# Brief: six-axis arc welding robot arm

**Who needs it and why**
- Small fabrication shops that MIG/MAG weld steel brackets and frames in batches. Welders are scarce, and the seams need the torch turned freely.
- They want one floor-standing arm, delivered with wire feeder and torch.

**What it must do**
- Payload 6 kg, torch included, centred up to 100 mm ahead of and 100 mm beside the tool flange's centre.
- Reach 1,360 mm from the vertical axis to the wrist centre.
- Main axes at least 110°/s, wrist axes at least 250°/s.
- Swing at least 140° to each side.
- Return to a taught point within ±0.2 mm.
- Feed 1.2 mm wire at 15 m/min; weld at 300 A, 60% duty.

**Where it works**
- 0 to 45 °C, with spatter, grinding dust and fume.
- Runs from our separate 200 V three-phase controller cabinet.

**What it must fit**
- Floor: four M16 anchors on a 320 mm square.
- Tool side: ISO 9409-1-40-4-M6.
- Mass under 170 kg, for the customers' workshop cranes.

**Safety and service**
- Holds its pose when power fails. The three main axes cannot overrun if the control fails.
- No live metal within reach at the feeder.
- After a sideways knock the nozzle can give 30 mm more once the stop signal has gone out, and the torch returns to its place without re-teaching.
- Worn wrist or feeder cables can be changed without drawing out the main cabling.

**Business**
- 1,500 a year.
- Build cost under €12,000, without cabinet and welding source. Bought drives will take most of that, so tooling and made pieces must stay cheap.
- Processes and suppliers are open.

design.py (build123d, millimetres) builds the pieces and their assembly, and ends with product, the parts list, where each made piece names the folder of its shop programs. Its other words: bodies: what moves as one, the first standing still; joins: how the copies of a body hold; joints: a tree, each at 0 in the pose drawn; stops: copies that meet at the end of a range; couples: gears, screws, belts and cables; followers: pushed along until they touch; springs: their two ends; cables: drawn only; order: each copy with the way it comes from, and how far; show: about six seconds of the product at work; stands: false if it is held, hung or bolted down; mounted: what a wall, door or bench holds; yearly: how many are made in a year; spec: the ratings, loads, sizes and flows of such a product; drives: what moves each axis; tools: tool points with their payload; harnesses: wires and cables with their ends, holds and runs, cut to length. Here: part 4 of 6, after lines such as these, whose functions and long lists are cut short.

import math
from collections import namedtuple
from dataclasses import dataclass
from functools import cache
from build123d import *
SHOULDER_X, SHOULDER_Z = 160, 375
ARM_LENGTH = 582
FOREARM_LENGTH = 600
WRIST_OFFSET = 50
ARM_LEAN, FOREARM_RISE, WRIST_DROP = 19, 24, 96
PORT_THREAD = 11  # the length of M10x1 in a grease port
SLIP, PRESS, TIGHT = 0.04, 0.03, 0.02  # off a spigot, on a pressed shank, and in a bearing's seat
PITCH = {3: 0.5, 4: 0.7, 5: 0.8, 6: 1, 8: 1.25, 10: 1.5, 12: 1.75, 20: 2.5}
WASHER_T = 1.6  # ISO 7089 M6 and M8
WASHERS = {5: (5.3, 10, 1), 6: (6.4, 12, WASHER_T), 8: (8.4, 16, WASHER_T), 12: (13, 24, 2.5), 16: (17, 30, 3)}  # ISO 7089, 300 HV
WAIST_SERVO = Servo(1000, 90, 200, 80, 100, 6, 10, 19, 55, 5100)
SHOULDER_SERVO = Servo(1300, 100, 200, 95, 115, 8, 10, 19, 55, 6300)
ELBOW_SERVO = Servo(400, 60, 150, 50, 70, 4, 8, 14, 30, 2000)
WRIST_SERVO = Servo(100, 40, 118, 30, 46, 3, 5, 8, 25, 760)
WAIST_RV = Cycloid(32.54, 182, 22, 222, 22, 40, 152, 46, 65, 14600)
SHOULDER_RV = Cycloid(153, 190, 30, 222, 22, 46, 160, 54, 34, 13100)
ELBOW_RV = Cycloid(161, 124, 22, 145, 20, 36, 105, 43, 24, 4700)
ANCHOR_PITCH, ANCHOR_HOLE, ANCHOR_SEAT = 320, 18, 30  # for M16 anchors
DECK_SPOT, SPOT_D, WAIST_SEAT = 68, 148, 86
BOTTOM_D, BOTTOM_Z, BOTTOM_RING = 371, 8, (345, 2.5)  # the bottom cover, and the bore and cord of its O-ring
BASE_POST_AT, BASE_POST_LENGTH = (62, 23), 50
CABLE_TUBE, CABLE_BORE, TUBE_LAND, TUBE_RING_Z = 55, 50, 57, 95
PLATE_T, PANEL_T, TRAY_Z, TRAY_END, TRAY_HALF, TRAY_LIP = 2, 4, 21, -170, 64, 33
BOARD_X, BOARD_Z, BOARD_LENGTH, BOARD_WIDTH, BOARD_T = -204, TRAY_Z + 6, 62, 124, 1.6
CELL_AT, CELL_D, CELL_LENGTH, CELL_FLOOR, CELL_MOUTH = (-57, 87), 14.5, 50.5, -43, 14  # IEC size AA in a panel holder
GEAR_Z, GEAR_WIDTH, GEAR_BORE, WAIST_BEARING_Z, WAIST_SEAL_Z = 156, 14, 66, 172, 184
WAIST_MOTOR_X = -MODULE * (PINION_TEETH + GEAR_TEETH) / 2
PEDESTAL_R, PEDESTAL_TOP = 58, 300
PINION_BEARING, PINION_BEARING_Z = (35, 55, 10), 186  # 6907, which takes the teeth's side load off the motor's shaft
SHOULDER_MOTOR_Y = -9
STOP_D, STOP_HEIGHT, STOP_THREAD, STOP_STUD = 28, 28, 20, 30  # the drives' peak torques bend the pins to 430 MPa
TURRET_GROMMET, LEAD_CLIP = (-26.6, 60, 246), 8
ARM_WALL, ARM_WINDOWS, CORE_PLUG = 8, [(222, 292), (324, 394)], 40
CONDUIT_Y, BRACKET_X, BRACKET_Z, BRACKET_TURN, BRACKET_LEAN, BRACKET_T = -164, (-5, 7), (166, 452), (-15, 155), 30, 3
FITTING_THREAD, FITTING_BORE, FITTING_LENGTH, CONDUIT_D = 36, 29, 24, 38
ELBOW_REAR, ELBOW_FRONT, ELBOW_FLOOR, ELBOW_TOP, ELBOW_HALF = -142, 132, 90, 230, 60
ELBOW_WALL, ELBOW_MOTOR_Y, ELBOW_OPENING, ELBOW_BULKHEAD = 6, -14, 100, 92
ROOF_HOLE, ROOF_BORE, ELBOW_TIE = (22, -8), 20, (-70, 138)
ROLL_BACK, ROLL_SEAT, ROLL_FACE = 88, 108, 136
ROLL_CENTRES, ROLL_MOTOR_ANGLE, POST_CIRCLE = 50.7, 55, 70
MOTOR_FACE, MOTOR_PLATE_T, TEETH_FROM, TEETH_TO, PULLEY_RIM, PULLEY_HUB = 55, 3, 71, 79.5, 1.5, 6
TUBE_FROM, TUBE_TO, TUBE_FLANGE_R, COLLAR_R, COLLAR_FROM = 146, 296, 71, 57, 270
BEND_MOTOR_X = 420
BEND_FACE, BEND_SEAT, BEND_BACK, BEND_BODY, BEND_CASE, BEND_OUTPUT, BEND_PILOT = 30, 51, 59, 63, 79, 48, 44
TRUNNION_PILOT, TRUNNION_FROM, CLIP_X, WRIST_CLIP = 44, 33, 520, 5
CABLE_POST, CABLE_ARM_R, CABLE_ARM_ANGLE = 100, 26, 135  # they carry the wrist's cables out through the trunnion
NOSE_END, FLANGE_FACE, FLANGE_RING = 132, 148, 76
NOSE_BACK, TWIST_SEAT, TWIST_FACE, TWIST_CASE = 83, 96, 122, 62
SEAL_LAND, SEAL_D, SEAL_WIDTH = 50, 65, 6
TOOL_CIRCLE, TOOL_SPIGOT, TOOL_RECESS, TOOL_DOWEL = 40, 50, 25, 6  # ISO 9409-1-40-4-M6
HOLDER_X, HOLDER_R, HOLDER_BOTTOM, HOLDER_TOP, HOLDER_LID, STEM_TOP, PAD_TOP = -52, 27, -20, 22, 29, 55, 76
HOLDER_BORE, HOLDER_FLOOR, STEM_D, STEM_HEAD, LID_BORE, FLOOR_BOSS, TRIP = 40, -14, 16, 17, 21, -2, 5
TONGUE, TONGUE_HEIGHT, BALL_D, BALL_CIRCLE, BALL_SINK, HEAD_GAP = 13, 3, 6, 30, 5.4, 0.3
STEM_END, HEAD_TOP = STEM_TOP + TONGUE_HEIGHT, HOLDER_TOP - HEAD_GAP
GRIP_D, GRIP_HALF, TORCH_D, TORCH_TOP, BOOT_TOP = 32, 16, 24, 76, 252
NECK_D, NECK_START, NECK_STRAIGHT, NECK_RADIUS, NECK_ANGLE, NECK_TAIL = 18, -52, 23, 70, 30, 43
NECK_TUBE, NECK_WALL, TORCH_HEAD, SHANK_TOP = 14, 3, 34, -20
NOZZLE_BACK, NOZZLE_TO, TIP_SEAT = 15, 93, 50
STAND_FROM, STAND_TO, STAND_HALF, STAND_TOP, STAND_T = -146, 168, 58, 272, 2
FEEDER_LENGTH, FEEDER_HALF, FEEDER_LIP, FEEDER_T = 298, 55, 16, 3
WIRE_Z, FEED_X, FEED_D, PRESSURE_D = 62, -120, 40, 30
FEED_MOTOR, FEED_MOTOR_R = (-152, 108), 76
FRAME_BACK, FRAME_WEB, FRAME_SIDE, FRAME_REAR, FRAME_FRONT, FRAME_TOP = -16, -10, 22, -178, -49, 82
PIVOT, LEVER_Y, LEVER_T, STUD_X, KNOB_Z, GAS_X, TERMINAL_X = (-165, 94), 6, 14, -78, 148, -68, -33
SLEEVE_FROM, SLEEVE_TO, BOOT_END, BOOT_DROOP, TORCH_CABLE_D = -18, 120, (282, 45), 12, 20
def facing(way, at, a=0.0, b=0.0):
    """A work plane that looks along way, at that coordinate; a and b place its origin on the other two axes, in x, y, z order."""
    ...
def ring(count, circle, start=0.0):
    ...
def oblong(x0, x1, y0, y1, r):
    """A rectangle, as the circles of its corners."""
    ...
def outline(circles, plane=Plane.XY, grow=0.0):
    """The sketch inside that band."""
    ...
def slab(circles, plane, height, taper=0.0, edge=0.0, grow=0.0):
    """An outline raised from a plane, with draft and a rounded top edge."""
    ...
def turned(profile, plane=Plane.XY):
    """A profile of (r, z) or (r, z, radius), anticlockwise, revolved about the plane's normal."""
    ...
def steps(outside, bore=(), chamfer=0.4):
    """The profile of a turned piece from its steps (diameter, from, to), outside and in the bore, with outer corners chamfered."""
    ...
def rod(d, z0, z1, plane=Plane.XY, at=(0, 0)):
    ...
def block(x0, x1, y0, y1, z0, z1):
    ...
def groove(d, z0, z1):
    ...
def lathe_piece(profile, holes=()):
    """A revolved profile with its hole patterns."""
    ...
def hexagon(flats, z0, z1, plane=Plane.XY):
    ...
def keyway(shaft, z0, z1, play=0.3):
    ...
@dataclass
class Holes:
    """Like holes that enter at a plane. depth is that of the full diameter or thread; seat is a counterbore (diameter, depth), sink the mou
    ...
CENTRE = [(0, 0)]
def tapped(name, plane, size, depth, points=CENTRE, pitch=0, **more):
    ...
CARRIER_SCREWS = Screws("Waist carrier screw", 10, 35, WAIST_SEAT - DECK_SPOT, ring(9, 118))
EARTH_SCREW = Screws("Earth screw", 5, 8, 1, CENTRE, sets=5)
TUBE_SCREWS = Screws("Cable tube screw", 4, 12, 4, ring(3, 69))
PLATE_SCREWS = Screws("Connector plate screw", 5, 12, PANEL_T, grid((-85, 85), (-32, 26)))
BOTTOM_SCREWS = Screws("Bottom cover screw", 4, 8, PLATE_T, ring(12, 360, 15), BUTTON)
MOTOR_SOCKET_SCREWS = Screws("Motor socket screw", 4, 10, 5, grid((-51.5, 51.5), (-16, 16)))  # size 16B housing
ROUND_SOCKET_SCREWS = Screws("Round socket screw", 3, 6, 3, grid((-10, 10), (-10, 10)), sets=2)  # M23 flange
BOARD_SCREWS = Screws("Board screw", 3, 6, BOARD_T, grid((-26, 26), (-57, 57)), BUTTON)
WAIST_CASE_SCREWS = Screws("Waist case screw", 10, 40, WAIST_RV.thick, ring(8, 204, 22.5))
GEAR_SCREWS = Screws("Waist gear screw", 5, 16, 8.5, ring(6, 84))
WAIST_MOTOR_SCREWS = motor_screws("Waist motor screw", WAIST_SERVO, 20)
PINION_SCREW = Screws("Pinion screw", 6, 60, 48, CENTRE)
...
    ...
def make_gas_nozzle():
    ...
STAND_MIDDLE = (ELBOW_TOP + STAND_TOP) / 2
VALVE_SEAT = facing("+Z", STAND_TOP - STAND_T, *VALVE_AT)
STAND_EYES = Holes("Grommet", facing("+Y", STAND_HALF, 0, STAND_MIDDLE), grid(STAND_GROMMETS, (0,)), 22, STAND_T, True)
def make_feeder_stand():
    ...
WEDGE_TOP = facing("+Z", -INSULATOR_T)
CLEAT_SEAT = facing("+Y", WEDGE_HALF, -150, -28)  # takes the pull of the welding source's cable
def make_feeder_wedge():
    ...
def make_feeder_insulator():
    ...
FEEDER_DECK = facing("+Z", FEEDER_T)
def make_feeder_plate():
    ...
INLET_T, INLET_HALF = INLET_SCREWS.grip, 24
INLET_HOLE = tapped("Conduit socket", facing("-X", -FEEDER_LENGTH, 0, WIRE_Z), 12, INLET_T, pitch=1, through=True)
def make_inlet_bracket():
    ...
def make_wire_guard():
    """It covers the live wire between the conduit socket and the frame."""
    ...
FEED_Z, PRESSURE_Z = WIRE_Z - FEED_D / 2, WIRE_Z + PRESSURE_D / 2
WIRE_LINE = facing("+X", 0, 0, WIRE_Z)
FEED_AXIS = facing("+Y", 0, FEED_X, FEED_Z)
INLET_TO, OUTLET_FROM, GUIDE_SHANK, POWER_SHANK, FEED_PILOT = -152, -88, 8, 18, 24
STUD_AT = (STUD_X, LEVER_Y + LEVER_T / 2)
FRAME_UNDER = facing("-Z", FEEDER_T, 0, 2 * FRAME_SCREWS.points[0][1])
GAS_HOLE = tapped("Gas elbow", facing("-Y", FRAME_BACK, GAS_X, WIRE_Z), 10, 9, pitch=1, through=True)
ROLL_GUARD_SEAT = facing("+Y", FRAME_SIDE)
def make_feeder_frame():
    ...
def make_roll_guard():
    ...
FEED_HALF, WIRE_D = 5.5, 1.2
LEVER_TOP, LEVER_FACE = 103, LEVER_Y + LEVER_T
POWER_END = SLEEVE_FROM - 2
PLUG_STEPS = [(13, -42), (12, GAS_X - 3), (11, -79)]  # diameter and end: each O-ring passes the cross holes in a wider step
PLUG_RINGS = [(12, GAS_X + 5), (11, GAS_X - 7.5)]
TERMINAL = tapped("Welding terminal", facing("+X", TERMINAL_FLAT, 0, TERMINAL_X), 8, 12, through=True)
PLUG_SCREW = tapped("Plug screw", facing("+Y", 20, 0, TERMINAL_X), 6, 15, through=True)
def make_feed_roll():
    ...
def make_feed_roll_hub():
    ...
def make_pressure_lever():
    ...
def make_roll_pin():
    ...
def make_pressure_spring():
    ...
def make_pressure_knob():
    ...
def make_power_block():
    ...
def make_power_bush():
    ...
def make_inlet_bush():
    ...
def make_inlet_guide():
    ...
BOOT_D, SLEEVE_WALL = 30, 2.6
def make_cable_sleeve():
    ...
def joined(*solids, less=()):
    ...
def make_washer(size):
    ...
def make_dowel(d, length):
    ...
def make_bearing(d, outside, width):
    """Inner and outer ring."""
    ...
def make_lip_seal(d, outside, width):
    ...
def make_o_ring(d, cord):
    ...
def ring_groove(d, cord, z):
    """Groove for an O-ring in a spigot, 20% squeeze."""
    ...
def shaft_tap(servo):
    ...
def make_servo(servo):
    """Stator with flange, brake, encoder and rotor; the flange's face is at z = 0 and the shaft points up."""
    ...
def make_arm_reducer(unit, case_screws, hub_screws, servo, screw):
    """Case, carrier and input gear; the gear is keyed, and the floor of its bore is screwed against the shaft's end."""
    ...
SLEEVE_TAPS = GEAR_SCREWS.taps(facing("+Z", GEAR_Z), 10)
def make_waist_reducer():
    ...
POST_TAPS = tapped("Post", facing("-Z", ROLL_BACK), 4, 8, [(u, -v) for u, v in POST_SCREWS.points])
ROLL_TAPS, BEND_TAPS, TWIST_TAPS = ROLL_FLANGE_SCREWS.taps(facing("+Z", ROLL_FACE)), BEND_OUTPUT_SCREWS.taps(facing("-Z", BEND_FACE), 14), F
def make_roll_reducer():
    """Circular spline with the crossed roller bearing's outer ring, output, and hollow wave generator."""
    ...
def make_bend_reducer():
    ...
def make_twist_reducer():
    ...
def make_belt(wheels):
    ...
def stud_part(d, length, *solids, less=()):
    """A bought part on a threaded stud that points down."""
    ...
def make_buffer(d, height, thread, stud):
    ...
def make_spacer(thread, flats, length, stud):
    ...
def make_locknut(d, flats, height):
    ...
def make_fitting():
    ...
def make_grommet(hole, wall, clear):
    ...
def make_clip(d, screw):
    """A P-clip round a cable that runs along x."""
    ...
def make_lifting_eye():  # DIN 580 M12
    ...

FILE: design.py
def make_motor_socket():
    return joined(slab(oblong(-56.5, 56.5, -21.5, 21.5, 4), Plane.XY, 5), slab(oblong(-46, 46, -20, 20, 5), Plane.XY, 29), slab(oblong(-42, 42, -17, 17, 3), Plane.XY, -10),
                  less=[slab(oblong(-42, 42, -16, 16, 2), facing("+Z", 16), 13), *MOTOR_SOCKET_SCREWS.clear(facing("+Z", 5)).solids()])


def make_round_socket(coding):
    """The angle of its key lets only its own cable in."""
    mouth = rod(18, 8, 20) - block(7.5, 10, -1, 1, 8, 20).rotate(Axis.Z, coding)
    return joined(slab(oblong(-13, 13, -13, 13, 2), Plane.XY, 3), rod(22, 0, 20), rod(19.6, -10, 0), less=[mouth, *ROUND_SOCKET_SCREWS.clear(facing("+Z", 3)).solids()])


CELL_TOP = CELL_FLOOR + CELL_LENGTH
CAP_THREAD = tapped("Cap", facing("+Z", CELL_MOUTH), 17, CELL_MOUTH - CELL_TOP + 1, pitch=1, through=True)


def make_cell_holder():
    """Holder, cell and cap. The cell is changed from outside, with the controller on."""
    holder = lathe_piece(steps([(18, CELL_FLOOR - 3, -8), (CELL_HOLDER.d, -8, 0), (23, 0, CELL_MOUTH)]), [Holes("Cell", CAP_THREAD.plane, CENTRE, CELL_D + 0.3, CELL_MOUTH - CELL_FLOOR, True), CAP_THREAD])
    cap = joined(turned(steps([(CAP_THREAD.d, CELL_TOP, CELL_MOUTH), (22, CELL_MOUTH, CELL_MOUTH + 6)])), less=[block(-8, 8, -1.2, 1.2, CELL_MOUTH + 3, CELL_MOUTH + 6)])
    return holder, lathe_piece(steps([(CELL_D, CELL_FLOOR, CELL_TOP - 1.2), (5.5, CELL_TOP - 1.2, CELL_TOP)])), cap


FEED_MOTOR_AXIS = facing("-Y", 0, *FEED_MOTOR)
FEED_MOTOR_TAPS, FEED_SHAFT_TAP, VALVE_TAPS = FEED_MOTOR_SCREWS.taps(FEED_AXIS.offset(FRAME_BACK)), FEED_ROLL_SCREW.taps(facing("+Z", FEED_HALF - 0.2)), VALVE_SCREWS.taps(Plane.XY)


def make_feed_motor():
    """Printed-armature gear motor with its encoder, and its output shaft."""
    disc = turned([(0, 26), (FEED_MOTOR_R - 4, 26, 4), (FEED_MOTOR_R - 4, 38), (FEED_MOTOR_R, 38), (FEED_MOTOR_R, 46), (FEED_MOTOR_R - 2, 46), (FEED_MOTOR_R - 2, 56, 4), (50, 56), (48, 60), (24, 60), (24, 80, 4), (0, 80)], FEED_MOTOR_AXIS)
    case = joined(disc, slab([(*FEED_MOTOR, 40), (FEED_X, FEED_Z, 33)], facing("-Y", FRAME_BACK), 20), rod(FEED_PILOT - SLIP, FRAME_BACK, FRAME_BACK + 5, FEED_AXIS),
                  *[rod(16, 55, 61, FEED_MOTOR_AXIS, p) for p in ring(2, 110, 160)], *[rod(9, 59, 66, FEED_MOTOR_AXIS, p) for p in ring(2, 58, 40)],
                  less=[block(-200, 0, -50, 0, 0, FEEDER_LIP + 1), rod(15.08, FRAME_BACK - 16, 0, FEED_AXIS), *FEED_MOTOR_TAPS.solids()])
    shaft = joined(turned(steps([(15, FRAME_BACK - 15.95, -FEED_HALF), (12 - 0.02, -FEED_HALF, FEED_HALF - 0.2)])), keyway(12, -4.5, 4.5, 0), less=FEED_SHAFT_TAP.solids())
    return case, shaft


GAS_BARB = Pos(GAS_X, -34, WIRE_Z) * Rot(0, -5, 0)
BOOT_TIP = Pos(BOOT_END[0], 0, BOOT_END[1]) * Rot(0, 90 + BOOT_DROOP, 0)


SWITCH_PLUG, TIE_Z, BOOT_NECK, BOOT_TIE_Z = oblong(10, 25, -8, 8, 3), (48, 64), 28, 215


def make_collision_switch():
    """Case and sprung plunger; the switch is screwed in until the plunger touches the stem."""
    case = joined(rod(8, SWITCH_NOSE, SWITCH_BACK), less=[rod(3.06, SWITCH_NOSE, SWITCH_NOSE + 7 + TRIP)])
    return case, joined(slab([(0, 0, 1.5)], facing("-Z", SWITCH_NOSE + 6), 6.5 + TRIP, edge=1))


def make_switch_plug():
    """It joins the collision switch's lead to the torch cable's two cores, and is tied on the sleeve."""
    return joined(slab(SWITCH_PLUG, facing("-Z", TORCH_COLLAR), 48, edge=2.5), less=[rod(GRIP_D, 0, TORCH_COLLAR)])


def make_cable_tie():
    bundle = [(0, 0, GRIP_D / 2), *SWITCH_PLUG[:2]]
    return joined(slab(bundle, Plane.XY, 3.6, grow=1), less=[slab(bundle, Plane.XY, 3.6)])


def make_boot_tie():
    return joined(rod(BOOT_NECK + 2, 0, 3.6), block(0, BOOT_NECK / 2 + 4, -3, 3, -1, 4.6), less=[rod(BOOT_NECK, -1, 4.6)])


def make_terminal_boot():
    """It covers the flat, the lug and the nut, and grips the stud's end; the welding cable leaves by its spout."""
    spout = (-24, 0)
    return joined(slab(oblong(-37, 18, -14.7, 14.7, 6), Plane.XY, 16, edge=3), slab([(0, 0, 7)], Plane.XY, 24, edge=3), rod(20, 15, 34, at=spout),
                  less=[slab(oblong(-35, 13, -12.5, 12.5, 3), facing("+Z", 2), 12), slab(oblong(-16, 13, -12.5, 12.5, 3), Plane.XY, 2), rod(7.6, 0, 22), rod(15, 2, 34, at=spout)])


def make_cable_plug():
    """The gas enters at a neck between two O-rings, the wire through the liner's nipple."""
    return joined(*[rod(d - SLIP, z + 0.5, POWER_END) for d, z in PLUG_STEPS], rod(24, POWER_END, SLEEVE_FROM + 10),
                  less=[rod(1.5, PLUG_STEPS[2][1], -72), rod(5, -72, SLEEVE_FROM + 10), groove(10, GAS_X - 2.5, GAS_X + 2.5), rod(4, 0, 7, facing("-X", 0, 0, GAS_X)), *[ring_groove(d, 1.5, z) for d, z in PLUG_RINGS]])


def make_cable_boot():
    with BuildPart() as boot:
        add(rod(BOOT_D, SLEEVE_FROM + 10, SLEEVE_TO + 4, WIRE_LINE))
        with BuildLine() as path:
            Spline((SLEEVE_TO + 4, 0, WIRE_Z), BOOT_TIP.position, tangents=[(1, 0, 0), Plane(BOOT_TIP).z_dir])
        sweep(outline([(0, 0, BOOT_D / 2)], WIRE_LINE.offset(SLEEVE_TO + 4)), path.line)
    return boot.part


# ================================================================ where the pieces stand
WAIST_MOTOR = facing("-Z", PEDESTAL_TOP, WAIST_MOTOR_X).location
SHOULDER_MOTOR = facing("-Y", SHOULDER_MOTOR_Y, SHOULDER_X, SHOULDER_Z).location
ELBOW_MOTOR = ELBOW * facing("-Y", ELBOW_MOTOR_Y).location
ROLL_AXIS = FOREARM * facing("+X", 0).location
ROLL_DRIVE = ROLL_AXIS * Pos(*ROLL_MOTOR)
BEND_AXIS = FOREARM * facing("-Y", 0, FOREARM_LENGTH).location
BEND_DRIVE = FOREARM * facing("-Y", 0, BEND_MOTOR_X).location
TRUNNION_AXIS = FOREARM * facing("+Y", 0, FOREARM_LENGTH).location
TWIST_AXIS = WRIST * facing("+X", 0, 0, WRIST_OFFSET).location
WRIST_ROTORS = [ROLL_DRIVE * Pos(0, 0, MOTOR_FACE), BEND_DRIVE * Pos(0, 0, MOTOR_FACE), TWIST_AXIS * Pos(0, 0, NOSE_BACK)]
MOTORS = [place * Rot(0, 0, turn) for place, turn in zip([WAIST_MOTOR, SHOULDER_MOTOR, ELBOW_MOTOR, *WRIST_ROTORS], (-90, 180, 90, 180, 180, -90))]  # turned for their sockets
WAIST_UNIT, SHOULDER_UNIT, ELBOW_UNIT = SKIRT_FACE.location, SHOULDER_SEAT.location, ELBOW * ELBOW_SEAT.location
BRACKETS = [ARM * seat.location for seat in BRACKET_SEATS]
FITTINGS = [TURRET_FITTING.plane.location, *[b * BRACKET_FACE.location for b in BRACKETS], ELBOW * ELBOW_FITTING.plane.location]
HOLDER, NOZZLE, PLUG_SIDE = TORCH * Pos(HOLDER_X, 0, 0), TORCH * NECK_END, TORCH * Rot(0, 0, -40)
WIRE, FEED_ROLL, PRESSURE_ROLL = FEEDER * WIRE_LINE.location, FEEDER * FEED_AXIS.location, FEEDER * facing("+Y", 0, FEED_X, PRESSURE_Z).location
STUD = FEEDER * Pos(*STUD_AT)
LOCATING_SCREWS = [frame * hole.places(0.5)[0] for frame, hole in ((TWIST_AXIS, CLAMP_LOCK), (TORCH, GRIP_LOCK), (TORCH, NECK_LOCK))]
GREASE_PLUGS = [frame * port.places(PORT_THREAD - port.depth - 1)[0] for frame, port in (
    (FLOOR, SHOULDER_INLET[1]), (FLOOR, DRAIN_PORT[1]), (ELBOW, ELBOW_INLET[1]), *[(ARM, port) for port in HUB_OUTLETS[1::2]])]
EARTHS = [(FLOOR, BASE_EARTH), (ELBOW, ELBOW_EARTH), (ARM, ARM_EARTH), (FOREARM, FORK_EARTH), (FLOOR, PLATE_EARTH)]
CABLE_ARM = WRIST * WEB_FACE.offset(CABLE_POST).location * Rot(0, 0, -CABLE_ARM_ANGLE)
VALVE = ELBOW * VALVE_SEAT.location
VALVE_PORT = STAND_MIDDLE - STAND_TOP + STAND_T

ROLL_BELT, BEND_BELT = [(0, 0, LARGE_D / 2), (*ROLL_MOTOR, SMALL_D / 2)], [(0, 0, SMALL_D / 2), (BEND_MOTOR_X - FOREARM_LENGTH, 0, SMALL_D / 2)]


def at(z):
    return Pos(0, 0, z)


if __name__ == "__main__":
    waist_motor, shoulder_motor, elbow_motor, wrist_motor = map(make_servo, (WAIST_SERVO, SHOULDER_SERVO, ELBOW_SERVO, WRIST_SERVO))
    waist_reducer = make_waist_reducer()
    shoulder_reducer = make_arm_reducer(SHOULDER_RV, SHOULDER_CASE_SCREWS, SHOULDER_HUB_SCREWS, SHOULDER_SERVO, SHOULDER_INPUT_SCREW)
    elbow_reducer = make_arm_reducer(ELBOW_RV, ELBOW_CASE_SCREWS, ELBOW_HUB_SCREWS, ELBOW_SERVO, ELBOW_INPUT_SCREW)
    roll_reducer, bend_reducer, twist_reducer = make_roll_reducer(), make_bend_reducer(), make_twist_reducer()
    gear_bearing, pinion_bearing, shaft_bearing, wrist_bearing, pressure_roll = (make_bearing(*size) for size in ((65, 85, 10), PINION_BEARING, (8, 16, 5), (30, 42, 7), (10, PRESSURE_D, 9)))
    feed_motor, fitting, buffer = make_feed_motor(), make_fitting(), make_buffer(STOP_D, STOP_HEIGHT, STOP_THREAD, STOP_STUD)
    guard_plate, conduit_bracket, side_cover, motor_pulley, pulley_flange = make_guard_plate(), make_conduit_bracket(), make_side_cover(), make_motor_pulley(), make_pulley_flange()
    locknut = make_locknut(FITTING_THREAD, 44, 6)
    plug_rings = [at(z) * make_o_ring(d - 2.5, 1.5) for d, z in PLUG_RINGS]
    earth_washer = joined(rod(10, 0, EARTH_SCREW.grip), less=[rod(5.3, 0, EARTH_SCREW.grip)])
    standoff = stud_part(3, 3, hexagon(5.5, 0, 6), less=[rod(3, 1, 6)])
    anchor_head = ANCHOR_SEAT + WASHERS[16][2]
    anchor = stud_part(16, anchor_head, hexagon(24, 0, 10))  # without the length that lies in the floor
    grease_plug = joined(rod(10, -8, 0), less=[hexagon(5, -4, 0)])
    core_plug = joined(turned(steps([(CORE_PLUG, -ARM_WALL, -0.5)])), less=[rod(CORE_PLUG - 2.4, 1.2 - ARM_WALL, 0)])
    post = make_spacer(4, 7, ROLL_BACK - MOTOR_FACE - MOTOR_PLATE_T, 6)
    hub_rings = [ARM * seat.location * at(-0.4 * cord) * make_o_ring(d, cord) for seat, d, cord in HUB_RINGS]
    set_screw = joined(rod(3, -5, 0), less=[hexagon(1.5, -1.5, 0)])
    locating_screw = joined(turned([(0, -10), (1, -10), (4, -7), (4, 0), (0, 0)]), less=[hexagon(4, -3, 0)])
    ball, cable_tie = joined(Solid.make_sphere(BALL_D / 2)), make_cable_tie()
    collision_switch, cell_holder = make_collision_switch(), make_cell_holder()
    stand_grommet = make_grommet(STAND_EYES.d, STAND_T, 17)

    assembly = Compound(children=[
        FLOOR * make_base(),  # Base-1
        *[Pos(*p, ANCHOR_SEAT) * make_washer(16) for p in ANCHORS],  # Anchor washer
        *[Pos(*p, anchor_head) * anchor for p in ANCHORS],  # Anchor bolt
        FLOOR * make_cable_tube(),  # Cable tube-1
        at(TUBE_RING_Z) * make_o_ring(TUBE_GROOVE[0], 2.5),  # Cable tube O-ring-1
        DRAIN_SEAT.location * at(-0.75) * make_o_ring(7, 2),  # Drain O-ring-1
        *TUBE_SCREWS.on(FLOOR, DECK_FACE),  # Cable tube screw
        *[frame * seat.location * earth_washer for frame, seat in EARTHS],  # Earth washer
        *[screw for seat in EARTHS for screw in EARTH_SCREW.on(*seat)],  # Earth screw
        *CARRIER_SCREWS.on(FLOOR, facing("-Z", WAIST_SEAT)),  # Waist carrier screw
        *[place * buffer for place in WAIST_STOP.places(-2) + SHOULDER_BUFFERS.places()],  # Stop buffer
        BASE_POST.plane.location * make_spacer(6, 10, BASE_POST_LENGTH, 10),  # Base post-1
        BOTTOM_SEAT.location * at(-0.4 * BOTTOM_RING[1]) * make_o_ring(*BOTTOM_RING),  # Bottom O-ring-1
        BOTTOM_SEAT.location * make_bottom_cover(),  # Bottom cover-1
        *BOTTOM_SCREWS.on(FLOOR, BOTTOM_SEAT),  # Bottom cover screw
        GASKET_SEAT.location * make_plate_gasket(),  # Plate gasket-1
        FLOOR * make_connector_plate(),  # Connector plate-1
        FLOOR * make_board_tray(),  # Board tray-1
        CELL_HOLDER.plane.location * cell_holder[0],  # Cell holder-1
        CELL_HOLDER.plane.location * cell_holder[1],  # Backup cell-1
        CELL_HOLDER.plane.location * cell_holder[2],  # Cell holder cap-1
        *PLATE_SCREWS.on(FLOOR, BOX_FACE),  # Connector plate screw
        MOTOR_SOCKET.location * make_motor_socket(),  # Motor socket-1
        *MOTOR_SOCKET_SCREWS.on(FLOOR, MOTOR_SOCKET),  # Motor socket screw
        ENCODER_SOCKET.location * make_round_socket(90),  # Round socket-1
        FEEDER_SOCKET.location * make_round_socket(170),  # Feeder socket-1
        *[screw for seat in (ENCODER_SOCKET, FEEDER_SOCKET) for screw in ROUND_SOCKET_SCREWS.on(FLOOR, seat)],  # Round socket screw
        GAS_COUPLING.plane.location * stud_part(10, 10, hexagon(14, 0, 6), rod(10, 6, 22), less=[rod(4, -10, 22)]),  # Gas coupling-1
        GAS_COUPLING.places(-PANEL_T - 5)[0] * make_locknut(10, 13, 5),  # Gas locknut-1
        *[Pos(BOARD_X + x, y, TRAY_Z) * standoff for x, y in BOARD_SCREWS.points],  # Standoff
        Pos(BOARD_X, 0, BOARD_Z) * make_encoder_board(),  # Encoder board-1
        *BOARD_SCREWS.on(FLOOR, facing("+Z", BOARD_Z, BOARD_X)),  # Board screw

        WAIST_UNIT * waist_reducer[0],  # Waist reducer case-1
        WAIST_UNIT * waist_reducer[1],  # Waist reducer carrier-1
        FLOOR * waist_reducer[2],  # Waist reducer input-1
        WAIST_UNIT * at(WAIST_RV.body) * Rot(180, 0, 0) * make_lip_seal(WAIST_RV.output, WAIST_RV.output + 13, 7),  # Waist oil seal-1
        WAIST_UNIT * at(-6) * make_o_ring(WAIST_RV.spigot - 4, 2.5),  # Waist O-ring-1
        *WAIST_CASE_SCREWS.on(FLOOR, SKIRT_FACE),  # Waist case screw
        FLOOR * make_waist_gear(),  # Waist gear-1
        *GEAR_SCREWS.on(FLOOR, SLEEVE_TAPS.plane),  # Waist gear screw
        at(WAIST_BEARING_Z) * gear_bearing[0],  # Gear bearing inner-1
        at(WAIST_BEARING_Z) * gear_bearing[1],  # Gear bearing outer-1
        at(WAIST_SEAL_Z + 8) * Rot(180, 0, 0) * make_lip_seal(CABLE_TUBE, 68, 8),  # Tube seal-1
        FLOOR * make_turret(),  # Turret-1
        Pos(WAIST_MOTOR_X, 0, 0) * make_waist_pinion(),  # Waist pinion-1
        Pos(WAIST_MOTOR_X, 0, PINION_BEARING_Z) * pinion_bearing[0],  # Pinion bearing inner-1
        Pos(WAIST_MOTOR_X, 0, PINION_BEARING_Z) * pinion_bearing[1],  # Pinion bearing outer-1
        *PINION_SCREW.on(FLOOR, facing("-Z", SHAFT_END, WAIST_MOTOR_X)),  # Pinion screw
        MOTORS[0] * waist_motor[0],  # Waist motor-1
        MOTORS[0] * waist_motor[1],  # Waist brake-1
        MOTORS[0] * waist_motor[2],  # Waist encoder-1
        WAIST_MOTOR * waist_motor[3],  # Waist rotor-1
        WAIST_MOTOR * at(3) * make_o_ring(WAIST_SERVO.pilot - 2.5, 1.5),  # Waist motor O-ring-1
        *WAIST_MOTOR_SCREWS.on(FLOOR, PEDESTAL),  # Waist motor screw
        EYE.plane.location * make_lifting_eye(),  # Lifting eye-1
        NIPPLE.plane.location * stud_part(10, 8, hexagon(12, 0, 18), turned([(0, 18), (4, 18), (2.5, 24), (3.3, 26), (2, 29), (0, 29)])),  # Grease nipple-1
        PEDESTAL_VENT.plane.location * stud_part(10, 8, hexagon(11, 0, 10)),  # Vent plug-1
        *[place * grease_plug for place in GREASE_PLUGS],  # Grease plug
        GROMMET_HOLE.plane.location * make_grommet(GROMMET_HOLE.d, GROMMET_HOLE.depth, 18),  # Turret grommet-1

        SHOULDER_UNIT * shoulder_reducer[0],  # Shoulder reducer case-1
        SHOULDER_UNIT * Rot(0, 0, ARM_LEAN) * shoulder_reducer[1],  # Shoulder reducer carrier-1
        SHOULDER_UNIT * shoulder_reducer[2],  # Shoulder reducer input-1
        SHOULDER_UNIT * at(SHOULDER_RV.body) * Rot(180, 0, 0) * make_lip_seal(SHOULDER_RV.output, SHOULDER_RV.output + 13, 7),  # Shoulder oil seal-1
        SHOULDER_UNIT * at(-6) * make_o_ring(SHOULDER_RV.spigot - 4, 2.5),  # Shoulder O-ring-1
        *SHOULDER_CASE_SCREWS.on(FLOOR, SHOULDER_SEAT),  # Shoulder case screw
        MOTORS[1] * shoulder_motor[0],  # Shoulder motor-1
        MOTORS[1] * shoulder_motor[1],  # Shoulder brake-1
        MOTORS[1] * shoulder_motor[2],  # Shoulder encoder-1
        SHOULDER_MOTOR * shoulder_motor[3],  # Shoulder rotor-1
        *SHOULDER_INPUT_SCREW.on(SHOULDER_MOTOR, shaft_tap(SHOULDER_SERVO).plane),  # Shoulder input screw
        SHOULDER_MOTOR * at(3) * make_o_ring(SHOULDER_SERVO.pilot - 2.5, 1.5),  # Shoulder motor O-ring-1
        *SHOULDER_MOTOR_SCREWS.on(FLOOR, SHOULDER_PAD),  # Shoulder motor screw
        BARREL_FACE.location * make_shoulder_motor_cover(),  # Shoulder motor cover-1
        *SHOULDER_CUP_SCREWS.on(FLOOR, BARREL_FACE),  # Shoulder cover screw

        ARM * make_upper_arm(),  # Upper arm-1
        *SHOULDER_HUB_SCREWS.on(ARM, facing("-Y", LOWER_SEAT_Y)),  # Shoulder hub screw
        *ELBOW_HUB_SCREWS.on(ARM, facing("-Y", UPPER_SEAT_Y, 0, ARM_LENGTH)),  # Elbow hub screw
        *[ARM * place * make_washer(12) for place in HUB_SEATS[0].places(-HUB_SEATS[0].seat[1])],  # Shoulder hub washer
        *[ARM * place * make_washer(8) for place in HUB_SEATS[1].places(-HUB_SEATS[1].seat[1])],  # Elbow hub washer
        *[ARM * dowel.places(-dowel.depth)[0] * make_dowel(dowel.d, 18) for dowel in HUB_DOWELS],  # Hub dowel
        *[ARM * seat.location * core_plug for seat in CORE_HOLES],  # Core plug
        *[ARM * seat.location * guard_plate for seat in GUARD_SEATS],  # Guard plate
        *[screw for seat in GUARD_SEATS for screw in GUARD_SCREWS.on(ARM, seat)],  # Guard screw
        *[place * conduit_bracket for place in BRACKETS],  # Conduit bracket
        *[screw for seat in BRACKET_SEATS for screw in BRACKET_SCREWS.on(ARM, seat)],  # Bracket screw
        *[place * fitting for place in FITTINGS],  # Conduit fitting
        *[place * at(-BRACKET_T - 6) * locknut for place in FITTINGS[1:3]],  # Conduit locknut
        ARM * HOOD_SEAT.location * make_cable_cover(),  # Cable cover-1
        *HOOD_SCREWS.on(ARM, HOOD_SEAT),  # Cable cover screw
        ARM * ARM_BUFFER.plane.location * buffer,  # Elbow buffer-1
        hub_rings[0],  # Shoulder hub O-ring-1
        hub_rings[1],  # Elbow hub O-ring-1

        ELBOW * make_elbow_housing(),  # Elbow housing-1
        ELBOW_UNIT * elbow_reducer[0],  # Elbow reducer case-1
        ELBOW_UNIT * Rot(0, 0, ARM_LEAN - FOREARM_RISE) * elbow_reducer[1],  # Elbow reducer carrier-1
        ELBOW_UNIT * elbow_reducer[2],  # Elbow reducer input-1
        ELBOW_UNIT * at(ELBOW_RV.body) * Rot(180, 0, 0) * make_lip_seal(ELBOW_RV.output, ELBOW_RV.output + 13, 7),  # Elbow oil seal-1
        ELBOW_UNIT * at(-6) * make_o_ring(ELBOW_RV.spigot - 4, 2.5),  # Elbow O-ring-1
        *ELBOW_CASE_SCREWS.on(ELBOW, ELBOW_SEAT),  # Elbow case screw
        MOTORS[2] * elbow_motor[0],  # Elbow motor-1
        MOTORS[2] * elbow_motor[1],  # Elbow brake-1
        MOTORS[2] * elbow_motor[2],  # Elbow encoder-1
        ELBOW_MOTOR * elbow_motor[3],  # Elbow rotor-1
        *ELBOW_INPUT_SCREW.on(ELBOW_MOTOR, shaft_tap(ELBOW_SERVO).plane),  # Elbow input screw
        ELBOW_MOTOR * at(3) * make_o_ring(ELBOW_SERVO.pilot - 2.5, 1.5),  # Elbow motor O-ring-1
        *ELBOW_MOTOR_SCREWS.on(ELBOW, ELBOW_PAD),  # Elbow motor screw
        ELBOW * ELBOW_FACE.location * make_elbow_motor_cover(),  # Elbow motor cover-1
        *ELBOW_CUP_SCREWS.on(ELBOW, ELBOW_FACE),  # Elbow cover screw
        ELBOW * REAR_FACE.location * make_rear_cover(),  # Rear cover-1
        *REAR_SCREWS.on(ELBOW, REAR_FACE),  # Rear cover screw
        ELBOW * HATCH_FACE.location * make_belt_cover(),  # Belt cover-1
        *HATCH_SCREWS.on(ELBOW, HATCH_FACE),  # Belt cover screw
        ELBOW * LAMP_HOLE.plane.location * stud_part(12, 10, turned([(0, 0), (16, 0), (15, 6, 2), (10.5, 6), (10.5, 2), (0, 2)])),  # Servo lamp-1
        ELBOW * LAMP_HOLE.plane.location * lathe_piece([(0, 2), (10.5, 2), (10.5, 15, 6), (0, 15)]),  # Servo lamp lens-1
        ELBOW * Pos(*ROOF_HOLE, ELBOW_TOP) * make_grommet(ROOF_BORE, ELBOW_WALL, 14),  # Roof grommet-1
        ELBOW * TIE_POST.location * joined(hexagon(8, -70, 0), less=[rod(5, -10, 0)]),  # Tie post-1
        *TIE_SCREW.on(ELBOW, TIE_POST),  # Tie post screw

        ROLL_AXIS * roll_reducer[0],  # Roll reducer case-1
        ROLL_AXIS * roll_reducer[1],  # Roll reducer output-1
        ROLL_AXIS * roll_reducer[2],  # Roll wave generator-1
        *ROLL_CASE_SCREWS.on(ELBOW, ROLL_MOUNT),  # Roll case screw
        ROLL_AXIS * make_roll_pulley(),  # Roll pulley-1
        *[ROLL_AXIS * place * post for place in POST_TAPS.places()],  # Motor post
        ROLL_AXIS * at(MOTOR_FACE) * make_roll_motor_plate(),  # Roll motor plate-1
        *POST_SCREWS.on(ROLL_AXIS * Rot(0, 0, 2 * ROLL_MOTOR_ANGLE), facing("-Z", MOTOR_FACE + MOTOR_PLATE_T)),  # Post screw
        *[place * wrist_motor[0] for place in MOTORS[3:]],  # Wrist motor
        *[place * wrist_motor[1] for place in MOTORS[3:]],  # Wrist brake
        *[place * wrist_motor[2] for place in MOTORS[3:]],  # Wrist encoder
        *[place * wrist_motor[3] for place in WRIST_ROTORS],  # Wrist rotor
        *ROLL_MOTOR_SCREWS.on(ROLL_DRIVE, facing("-Z", MOTOR_FACE)),  # Roll motor screw
        *[place * motor_pulley for place in (ROLL_DRIVE, BEND_DRIVE)],  # Motor pulley
        *[place * pulley_flange for place in (ROLL_DRIVE, BEND_DRIVE)],  # Pulley flange
        *[place * MOTOR_PULLEY_HOLE.places(-0.5)[0] * set_screw for place in (ROLL_DRIVE, BEND_DRIVE)],  # Set screw
        ROLL_AXIS * ROLL_PULLEY_HOLE.places(-SLIP / 2)[0] * set_screw,  # Set screw-3
        ROLL_AXIS * make_belt(ROLL_BELT),  # Roll belt-1
        ROLL_AXIS * make_roll_flange(),  # Roll flange-1
        *ROLL_FLANGE_SCREWS.on(ROLL_AXIS, ROLL_TAPS.plane),  # Roll flange screw
        ROLL_AXIS * make_guide_tube(),  # Guide tube-1
        *GUIDE_SCREWS.on(ROLL_AXIS, facing("+Z", TUBE_FROM + 3)),  # Guide tube screw

        ROLL_AXIS * make_forearm_tube(),  # Forearm tube-1
        *FOREARM_SCREWS.on(ROLL_AXIS, facing("+Z", TUBE_FROM)),  # Forearm screw
        FOREARM * make_forearm_fork(),  # Forearm fork-1
        *FORK_SCREWS.on(FOREARM, FORK_SEAT),  # Fork screw
        BEND_DRIVE * at(MOTOR_FACE) * make_bend_motor_plate(),  # Bend motor plate-1
        *BEND_MOTOR_SCREWS.on(BEND_DRIVE, facing("-Z", MOTOR_FACE)),  # Bend motor screw
        *BEND_PLATE_SCREWS.on(FOREARM, BEND_PLATE_SEAT),  # Bend plate screw
        BEND_AXIS * bend_reducer[0],  # Bend reducer case-1
        BEND_AXIS * Rot(0, 0, -WRIST_DROP) * bend_reducer[1],  # Bend reducer output-1
        BEND_AXIS * bend_reducer[2],  # Bend wave generator-1
        BEND_AXIS * make_bearing_cap(),  # Bearing cap-1
        *BEND_CASE_SCREWS.on(FOREARM, BEND_MOUNT),  # Bend case screw
        *[BEND_AXIS * at(BEND_BACK + z) * shaft_bearing[0] for z in (0, 5)],  # Shaft bearing inner
        *[BEND_AXIS * at(BEND_BACK + z) * shaft_bearing[1] for z in (0, 5)],  # Shaft bearing outer
        BEND_AXIS * make_pulley_shaft(),  # Pulley shaft-1
        *GENERATOR_SCREW.on(BEND_AXIS, GENERATOR_FLOOR) + GENERATOR_SCREW.on(WRIST_ROTORS[2], shaft_tap(WRIST_SERVO).plane),  # Generator screw
        BEND_AXIS * make_belt(BEND_BELT),  # Bend belt-1
        TRUNNION_AXIS * make_trunnion(),  # Trunnion-1
        *TRUNNION_SCREWS.on(FOREARM, FORK_LEFT),  # Trunnion screw
        TRUNNION_AXIS * at(TRUNNION_FROM) * wrist_bearing[0],  # Wrist bearing inner-1
        TRUNNION_AXIS * at(TRUNNION_FROM) * wrist_bearing[1],  # Wrist bearing outer-1
        FOREARM * CLIP_SEAT.location * make_clip(WRIST_CLIP, CLIP_SCREW),  # Cable clip-1
        LEAD_CLIP_SEAT.location * make_clip(LEAD_CLIP, CLIP_SCREW),  # Motor lead clip-1
        *CLIP_SCREW.on(FOREARM, CLIP_SEAT) + CLIP_SCREW.on(FLOOR, LEAD_CLIP_SEAT),  # Clip screw
        *[FOREARM * seat.location * side_cover for seat in (FORK_RIGHT, FORK_LEFT)],  # Side cover
        *[screw for seat in (FORK_RIGHT, FORK_LEFT) for screw in COVER_SCREWS.on(FOREARM, seat)],  # Side cover screw

        WRIST * make_wrist_body(),  # Wrist body-1
        *BEND_OUTPUT_SCREWS.on(WRIST, facing("+Y", -BEND_FACE)),  # Bend output screw
        *[WRIST * WEB_FACE.location * Pos(*p) * make_washer(5) for p in BEND_OUTPUT_SCREWS.points],  # Bend output washer
        WRIST * WRIST_DOWEL.places(-WRIST_DOWEL.depth)[0] * make_dowel(WRIST_DOWEL.d, 12),  # Wrist dowel-1
        WRIST * WEB_FACE.location * make_spacer(4, 7, CABLE_POST, 6),  # Cable post-1
        CABLE_ARM * make_cable_arm(),  # Cable arm-1
        *CABLE_ARM_SCREW.on(CABLE_ARM, Plane.XY),  # Cable arm screw
        WRIST * TAIL_FACE.location * make_tail_cover(),  # Tail cover-1
        *TAIL_SCREWS.on(WRIST, TAIL_FACE),  # Tail cover screw
        TWIST_AXIS * make_wrist_nose(),  # Wrist nose-1
        *NOSE_SCREWS.on(WRIST, WRIST_FACE),  # Nose screw
        *TWIST_MOTOR_SCREWS.on(TWIST_AXIS, facing("-Z", NOSE_BACK)),  # Twist motor screw
        TWIST_AXIS * twist_reducer[0],  # Twist reducer case-1
        TWIST_AXIS * twist_reducer[1],  # Twist reducer output-1
        TWIST_AXIS * twist_reducer[2],  # Twist wave generator-1
        *TWIST_CASE_SCREWS.on(TWIST_AXIS, facing("+Z", TWIST_SEAT)),  # Twist case screw
        TWIST_AXIS * at(NOSE_END) * Rot(180, 0, 0) * make_lip_seal(SEAL_LAND, SEAL_D, SEAL_WIDTH),  # Flange seal-1
        TWIST_AXIS * make_tool_flange(),  # Tool flange-1
        *FLANGE_SCREWS.on(TWIST_AXIS, TWIST_TAPS.plane),  # Tool flange screw

        TWIST_AXIS * Pos(*DOWEL_AT[0], FLANGE_FACE - 6) * make_dowel(TOOL_DOWEL, 12),  # Flange dowel-1
        TWIST_AXIS * make_insulating_disc(),  # Insulating disc-1
        *[TWIST_AXIS * place * make_washer(6) for place in DISC_HOLES[0].places(-DISC_SUNK)],  # Disc washer
        *DISC_SCREWS.on(TWIST_AXIS, facing("+Z", FLANGE_FACE)),  # Disc screw
        TWIST_AXIS * make_flange_clamp(),  # Flange clamp-1
        *PINCH_SCREW.on(TWIST_AXIS, PINCH_FACE),  # Pinch screw
        WRIST * make_torch_arm(),  # Torch arm-1
        *TORCH_ARM_SCREWS.on(TWIST_AXIS, EAR_FACE),  # Torch arm screw
        HOLDER * make_holder_stem(),  # Holder stem-1
        *STEM_SCREW.on(HOLDER, facing("+Z", STEM_END)),  # Stem screw
        TORCH * make_holder_body(),  # Holder body-1
        HOLDER * make_holder_floor(),  # Holder floor-1

        *FLOOR_SCREWS.on(TORCH, HOLDER_HOLES[2].plane),  # Holder floor screw
        HOLDER * at(HOLDER_FLOOR) * make_holder_spring(),  # Holder spring-1
        HOLDER * make_holder_lid(),  # Holder lid-1
        *[HOLDER * Pos(*p, BALL_Z) * ball for p in SEAT_BALLS],  # Seat ball
        *[TWIST_AXIS * place * make_dowel(KEY_PINS.d, 16) for place in KEY_PINS.places(-KEY_PINS.depth)],  # Key pin
        *[place * locating_screw for place in LOCATING_SCREWS],  # Locating screw
        *LID_SCREWS.on(TORCH, HOLDER_FACE),  # Holder lid screw
        HOLDER * make_holder_boot(),  # Holder boot-1
        HOLDER * SWITCH_HOLE.plane.location * collision_switch[0],  # Collision switch-1
        HOLDER * SWITCH_HOLE.plane.location * collision_switch[1],  # Switch plunger-1
        HOLDER * SWITCH_HOLE.plane.location * make_locknut(8, 13, 4),  # Switch locknut-1
        TORCH * make_torch_clamp(),  # Torch clamp-1
        *GRIP_SCREWS.on(TORCH, GRIP_FACE),  # Torch clamp screw
        TORCH * make_torch_body(),  # Torch body-1
        TORCH * make_torch_sleeve(),  # Torch sleeve-1
        TORCH * make_neck_cover(),  # Neck cover-1
        TORCH * make_neck_shank(),  # Neck shank-1
        TORCH * at(NECK_RING_Z) * make_o_ring(SHANK_NOSE - 2.5, 1.5),  # Neck O-ring-1
        TORCH * swan_neck(NECK_D, NECK_TUBE, NECK_TAIL + BUSH_FROM),  # Neck jacket-1
        TORCH * make_torch_neck(),  # Torch neck-1
        NOZZLE * make_tip_holder(),  # Tip holder-1
        NOZZLE * at(TIP_SEAT) * stud_part(6, 6, turned([(0, 0), (4, 0), (4, 30), (2.5, 40), (0, 40)]), less=[rod(1.4, -6, 40)]),  # Contact tip-1
        NOZZLE * lathe_piece(NOZZLE_BUSH_PROFILE),  # Nozzle bush-1
        NOZZLE * lathe_piece(FERRULE_PROFILE),  # Nozzle ferrule-1
        NOZZLE * make_gas_nozzle(),  # Gas nozzle-1
        TORCH * lathe_piece([(10, TORCH_TOP), (TORCH_D / 2, TORCH_TOP), (TORCH_D / 2, TORCH_COLLAR), (17.5, TORCH_COLLAR, 1), (17.5, 170), *[(BOOT_NECK / 2, BOOT_TIE_Z + z) for z in (-2, 6)], (13, BOOT_TOP), (4, BOOT_TOP), (4, TORCH_SPIGOT), (10, TORCH_SPIGOT)]),  # Torch boot-1
        PLUG_SIDE * make_switch_plug(),  # Switch plug-1
        *[PLUG_SIDE * at(z) * cable_tie for z in TIE_Z],  # Cable tie
        TORCH * Rot(0, 0, 35) * at(BOOT_TIE_Z) * make_boot_tie(),  # Boot tie-1

        ELBOW * make_feeder_stand(),  # Feeder stand-1
        *STAND_SCREWS.on(ELBOW, ROOF),  # Stand screw
        VALVE * joined(slab(oblong(-17, 17, -11, 11, 3), Plane.XY, -30), rod(10, 0, 26, facing("-X", 0, 0, VALVE_PORT)), rod(10, 0, 22, facing("+Y", 0, 0, VALVE_PORT)), less=VALVE_TAPS.solids()),  # Gas valve-1
        *VALVE_SCREWS.on(ELBOW, VALVE_SEAT),  # Valve screw
        *[ELBOW * place * stand_grommet for place in STAND_EYES.places()],  # Stand grommet
        FEEDER * make_feeder_wedge(),  # Feeder wedge-1
        FEEDER * make_feeder_insulator(),  # Feeder insulator-1
        *INSULATOR_SCREWS.on(FEEDER, WEDGE_TOP),  # Insulator screw
        FEEDER * make_feeder_plate(),  # Feeder plate-1
        *FEEDER_SCREWS.on(FEEDER, Plane.XY),  # Feeder plate screw
        FEEDER * make_inlet_bracket(),  # Inlet bracket-1
        *INLET_SCREWS.on(FEEDER, FEEDER_DECK),  # Inlet bracket screw
        FEEDER * INLET_HOLE.plane.location * stud_part(12, 14, hexagon(19, 0, 8), less=[rod(4, -14, 8)]),  # Wire conduit socket-1
        FEEDER * INLET_HOLE.places(-INLET_T - 10)[0] * make_locknut(12, 18, 10),  # Socket locknut-1
        FEEDER * make_wire_guard(),  # Wire guard-1
        *WIRE_GUARD_SCREWS.on(FEEDER, FEEDER_DECK),  # Wire guard screw
        FEEDER * make_feeder_frame(),  # Feeder frame-1
        *FRAME_SCREWS.on(FEEDER, FRAME_UNDER),  # Frame screw
        FEEDER * feed_motor[0],  # Feed motor-1
        FEED_ROLL * feed_motor[1],  # Feed motor shaft-1
        *FEED_MOTOR_SCREWS.on(FEEDER, FEED_MOTOR_TAPS.plane),  # Feed motor screw
        FEED_ROLL * make_feed_roll(),  # Feed roll-1
        FEED_ROLL * make_feed_roll_hub(),  # Feed roll hub-1
        FEED_ROLL * at(FEED_HALF) * joined(rod(18, 0, 1.6), less=[rod(6.4, 0, 1.6)]),  # Feed roll washer-1
        *FEED_ROLL_SCREW.on(FEED_ROLL, facing("+Z", FEED_HALF)),  # Feed roll screw
        FEEDER * make_pressure_lever(),  # Pressure lever-1
        FEEDER * facing("+Y", LEVER_Y - 0.1, *PIVOT).location * stud_part(6, 10, rod(7.96, 0, LEVER_T + 0.2), rod(13, LEVER_T + 0.2, LEVER_T + 5.7), less=[hexagon(4, LEVER_T + 2.5, LEVER_T + 6)]),  # Pivot screw-1
        PRESSURE_ROLL * make_roll_pin(),  # Roll pin-1
        PRESSURE_ROLL * at(-4.5) * pressure_roll[0],  # Pressure roll inner-1
        PRESSURE_ROLL * at(-4.5) * pressure_roll[1],  # Pressure roll outer-1
        STUD * at(FRAME_TOP + 88) * joined(rod(6, -100, 0)),  # Pressure stud-1
        STUD * at(LEVER_TOP) * make_pressure_spring(),  # Pressure spring-1
        STUD * make_pressure_knob(),  # Pressure knob-1
        FEEDER * ROLL_GUARD_SEAT.location * make_roll_guard(),  # Roll guard-1
        *ROLL_GUARD_SCREWS.on(FEEDER, ROLL_GUARD_SEAT),  # Roll guard screw
        WIRE * make_inlet_guide(),  # Inlet guide-1
        WIRE * make_inlet_bush(),  # Inlet bush-1
        WIRE * make_power_block(),  # Power block-1
        WIRE * make_power_bush(),  # Power bush-1
        WIRE * TERMINAL.places()[0] * make_washer(8),  # Terminal washer-1
        WIRE * TERMINAL.places(21)[0] * joined(rod(8, -30, 0), less=[hexagon(4, -3, 0)]),  # Terminal screw-1
        WIRE * TERMINAL.places(WASHER_T)[0] * make_locknut(8, 13, 6.8),  # Terminal nut-1
        WIRE * TERMINAL.plane.location * make_terminal_boot(),  # Terminal boot-1
        FEEDER * CLEAT_SEAT.location * make_clip(16, CLEAT_SCREW),  # Welding cable clip-1
        *CLEAT_SCREW.on(FEEDER, CLEAT_SEAT),  # Welding clip screw
        WIRE * PLUG_SCREW.places(-1.5 - SLIP / 2)[0] * joined(rod(6, -12, 0), less=[hexagon(3, -2.5, 0)]),  # Plug screw-1
        FEEDER * joined(rod(10, -5, 0, GAS_HOLE.plane), hexagon(14, 0, 8, GAS_HOLE.plane), rod(22, 8, 28, GAS_HOLE.plane), rod(12, 0, 26, Plane(GAS_BARB)), less=[rod(4, -6, 20, GAS_HOLE.plane), rod(4.2, 0, 26, Plane(GAS_BARB))]),  # Gas elbow-1
        WIRE * make_cable_plug(),  # Torch cable plug-1
        WIRE * plug_rings[0],  # Plug O-ring-1
        WIRE * plug_rings[1],  # Plug tip O-ring-1
        FEEDER * make_cable_boot(),  # Torch cable boot-1
        WIRE * make_cable_sleeve(),  # Cable sleeve-1
    ])


# ================================================================ pieces
BLUE, WHITE = "#232447 paint", "#d9d5dc paint"
CAST, BAR, SHEET = "aluminium A356", "aluminium 6061-T6", "steel DC01"
MADE = {
    "Base": ("cast iron", BLUE), "Cable tube": ("mild steel S235", "blackened steel"), "Connector plate": (SHEET, BLUE), "Encoder board": ("FR4", "green plastic"),
    "Turret": (CAST, BLUE), "Waist gear": ("alloy steel 42CrMo4", "steel"), "Waist pinion": ("case-hardening steel 16MnCr5", "steel"), "Shoulder motor cover": (CAST, BLUE),
    "Upper arm": (CAST, WHITE), "Guard plate": (SHEET, WHITE), "Conduit bracket": ("mild steel S235", WHITE), "Cable cover": (SHEET, WHITE),
    "Elbow housing": (CAST, WHITE), "Elbow motor cover": (CAST, WHITE), "Rear cover": (SHEET, WHITE), "Belt cover": (SHEET, WHITE), "Roll motor plate": (SHEET, "zinc steel"),
    "Roll pulley": (BAR, "aluminium"), "Motor pulley": (BAR, "aluminium"), "Pulley flange": (BAR, "aluminium"), "Roll flange": (BAR, WHITE), "Guide tube": ("acetal (POM)", "white plastic"),
    "Forearm tube": (CAST, WHITE), "Forearm fork": (CAST, WHITE), "Side cover": (CAST, WHITE), "Bend motor plate": (SHEET, "zinc steel"),
    "Bearing cap": (BAR, "aluminium"), "Pulley shaft": ("steel C45", "blackened steel"), "Trunnion": ("aluminium 7075-T6", "aluminium"),
    "Wrist body": (CAST, WHITE), "Tail cover": (SHEET, WHITE), "Wrist nose": (BAR, WHITE), "Tool flange": ("steel C45", "nickel"),
    "Insulating disc": ("phenolic laminate", "#5a3d22 plastic"), "Flange clamp": (BAR, "aluminium"), "Torch arm": (BAR, "aluminium"),
    "Holder stem": ("steel C45", "blackened steel"), "Holder body": (BAR, "aluminium"), "Holder spring": ("spring steel", "steel"), "Holder lid": (BAR, "aluminium"),
    "Holder floor": ("steel C45", "blackened steel"), "Holder boot": ("rubber CR", "black rubber"), "Torch clamp": (BAR, "aluminium"), "Torch body": ("brass C360", "brass"), "Torch sleeve": ("phenolic laminate", "#4a1418 plastic"),
    "Neck cover": ("phenolic laminate", "black plastic"), "Neck shank": ("brass C360", "brass"), "Torch neck": ("copper", "copper"), "Tip holder": ("brass C360", "brass"),
    "Power bush": ("phenolic laminate", "black plastic"), "Inlet bush": ("phenolic laminate", "black plastic"), "Feed roll hub": ("phenolic laminate", "#5a3d22 plastic"),
    "Gas nozzle": ("copper", "chrome"), "Feeder stand": (SHEET, WHITE), "Feeder wedge": (SHEET, WHITE), "Feeder insulator": ("phenolic laminate", "black plastic"),
    "Feeder plate": (SHEET, WHITE), "Inlet bracket": (SHEET, WHITE), "Feeder frame": (CAST, "aluminium"), "Feed roll": ("tool steel O1", "steel"),
    "Pressure lever": ("phenolic laminate", "black plastic"), "Roll pin": ("stainless steel 303", "stainless steel"), "Pressure spring": ("spring steel", "steel"),
    "Pressure knob": ("acetal (POM)", "black plastic"), "Inlet guide": ("brass C360", "brass"), "Power block": ("brass C360", "brass"), "Cable sleeve": ("TPE", "#c8141c plastic"),
    "Roll guard": ("PC", "clear"), "Wire guard": ("PC", "clear"), "Cable arm": (SHEET, "zinc steel"), "Board tray": (SHEET, BLUE), "Bottom cover": (SHEET, BLUE), "Plate gasket": ("foam", "black rubber"),
}
PIECES = {name: {"folder": name.lower().replace(" ", "_"), "material": material, "finish": finish} for name, (material, finish) in MADE.items()}


def inside(*groups):
    return [{"male": False, "d": h.d, "pitch": h.pitch, "from": point(p), "to": point(p, z=-h.depth)} for h in groups for p in h.places()]


def outside(d, pitch, z0, z1, frame=FLOOR):
    return [{"male": True, "d": d, "pitch": pitch, "from": point(frame, z=z0), "to": point(frame, z=z1)}]


def buy(name, sold_as, finish="steel", grams=None, threads=None, **more):
    PIECES[name] = {"bought": sold_as, "finish": finish, **({"grams": round(grams)} if grams else {}), **({"threads": threads} if threads else {}), **more}


PIECES["Tip holder"]["threads"] = outside(*HOLDER_THREAD)
PIECES["Gas nozzle"]["threads"] = inside(NOZZLE_HOLE)
YELLOW_ZINC = (GUARD_SCREWS, HOOD_SCREWS, GRIP_SCREWS, TORCH_ARM_SCREWS)
for screws in SCREW_SETS:
    buy(screws.name, f"{screws.standard} M{screws.size}x{screws.length}", "#c2a05a zinc steel" if screws in YELLOW_ZINC else "zinc steel")
for axis, servo in (("Waist", WAIST_SERVO), ("Shoulder", SHOULDER_SERVO), ("Elbow", ELBOW_SERVO), ("Wrist", WRIST_SERVO)):
    sold_as = f"AC servo motor 200 V {servo.watts} W, {servo.square} mm flange, with 24 V brake and 17-bit absolute encoder" + ", IP67, with M17 and M12 sockets" * (servo is WAIST_SERVO)
    for part, share in (("motor", 0.55), ("brake", 0.2), ("encoder", 0.05)):
        buy(f"{axis} {part}", sold_as, "#1c1b30 paint", share * servo.grams)
    buy(f"{axis} rotor", sold_as, "steel", 0.2 * servo.grams, inside(shaft_tap(servo)))
    if servo is not WRIST_SERVO:
        buy(f"{axis} motor O-ring", f"ORING {servo.pilot - 2.5}x1.5", "black rubber", material="rubber NBR")
for axis, size, unit, hub in (("Waist", "50C hollow", WAIST_RV, CARRIER_SCREWS), ("Shoulder", "80E", SHOULDER_RV, SHOULDER_HUB_SCREWS), ("Elbow", "20E", ELBOW_RV, ELBOW_HUB_SCREWS)):
    sold_as = f"cycloidal reducer RV-{size}, {unit.ratio}:1, with angular contact main bearings"
    buy(f"{axis} reducer case", sold_as, "steel", 0.38 * unit.grams)
    buy(f"{axis} reducer carrier", sold_as, "blackened steel", 0.58 * unit.grams, inside(hub.taps(facing("+Z", unit.face))))
    buy(f"{axis} reducer input", sold_as, "steel", 0.04 * unit.grams, inside(SLEEVE_TAPS) if unit is WAIST_RV else None)
    buy(f"{axis} oil seal", f"radial lip seal {unit.output}x{unit.output + 13}x7", "black rubber", material="rubber NBR")
    buy(f"{axis} O-ring", f"ORING {unit.spigot - 4}x2.5", "black rubber", material="rubber NBR")
for axis, size, grams, taps in (("Roll", "25 hollow, 50:1", 2100, ROLL_TAPS), ("Bend", "17, 100:1", 680, BEND_TAPS), ("Twist", "17 flat, 50:1", 460, TWIST_TAPS)):
    sold_as = f"strain wave reducer unit size {size}, with crossed roller bearing"
    buy(f"{axis} reducer case", sold_as, "steel", 0.55 * grams, inside(POST_TAPS) if taps is ROLL_TAPS else None)
    buy(f"{axis} reducer output", sold_as, "blackened steel", 0.33 * grams, inside(taps))
    buy(f"{axis} wave generator", sold_as, "steel", 0.12 * grams)
for name, sold_as in (("Gear bearing", "ball bearing 6813, 65x85x10"), ("Pinion bearing", "ball bearing 6907, 35x55x10"), ("Shaft bearing", "ball bearing 688-2RS, 8x16x5"), ("Wrist bearing", "ball bearing 6806-2RS, 30x42x7"), ("Pressure roll", "BEARING 6200")):
    buy(f"{name} inner", sold_as)
    buy(f"{name} outer", sold_as)
buy("Tube seal", "radial lip seal 55x68x8", "black rubber", material="rubber NBR")
buy("Flange seal", "radial lip seal 50x65x6", "black rubber", material="rubber NBR")
buy("Roll belt", "toothed belt HTD 231-3M-6", "black rubber", 4, material="rubber CR")
buy("Bend belt", "toothed belt HTD 444-3M-6", "black rubber", 7, material="rubber CR")
for name in ("Stop buffer", "Elbow buffer"):
    buy(name, "stop pin M20, class 12.9, with urethane sleeve 28x28", "black plastic", 145, outside(STOP_THREAD, PITCH[STOP_THREAD], 0, -STOP_STUD))
buy("Anchor bolt", "concrete screw (anchor bolt) 16x150 with hexagon head", "blackened steel", 90)
buy("Anchor washer", "ISO7089 M16", "blackened steel")
buy("Motor socket", "heavy-duty bulkhead socket size 16B, 250 V, with crimp contacts: 6 of 40 A and 36 of 10 A", "grey paint", 270)
buy("Round socket", "M23 flange socket, 17 crimp pins, standard coding", "nickel", 45)
buy("Feeder socket", "M23 flange socket, 16 crimp pins, coded 80 degrees", "nickel", 45)
buy("Gas coupling", "bulkhead gas coupling M10x0.75 for 6 mm hose", "brass", 22, outside(10, 0.75, 0, -10))
buy("Cell holder", "panel holder M20x1 for one AA cell, IP67, with sprung contacts and solder tags", "black plastic", 14, outside(CELL_HOLDER.d, 1, 0, -8) + inside(CAP_THREAD))
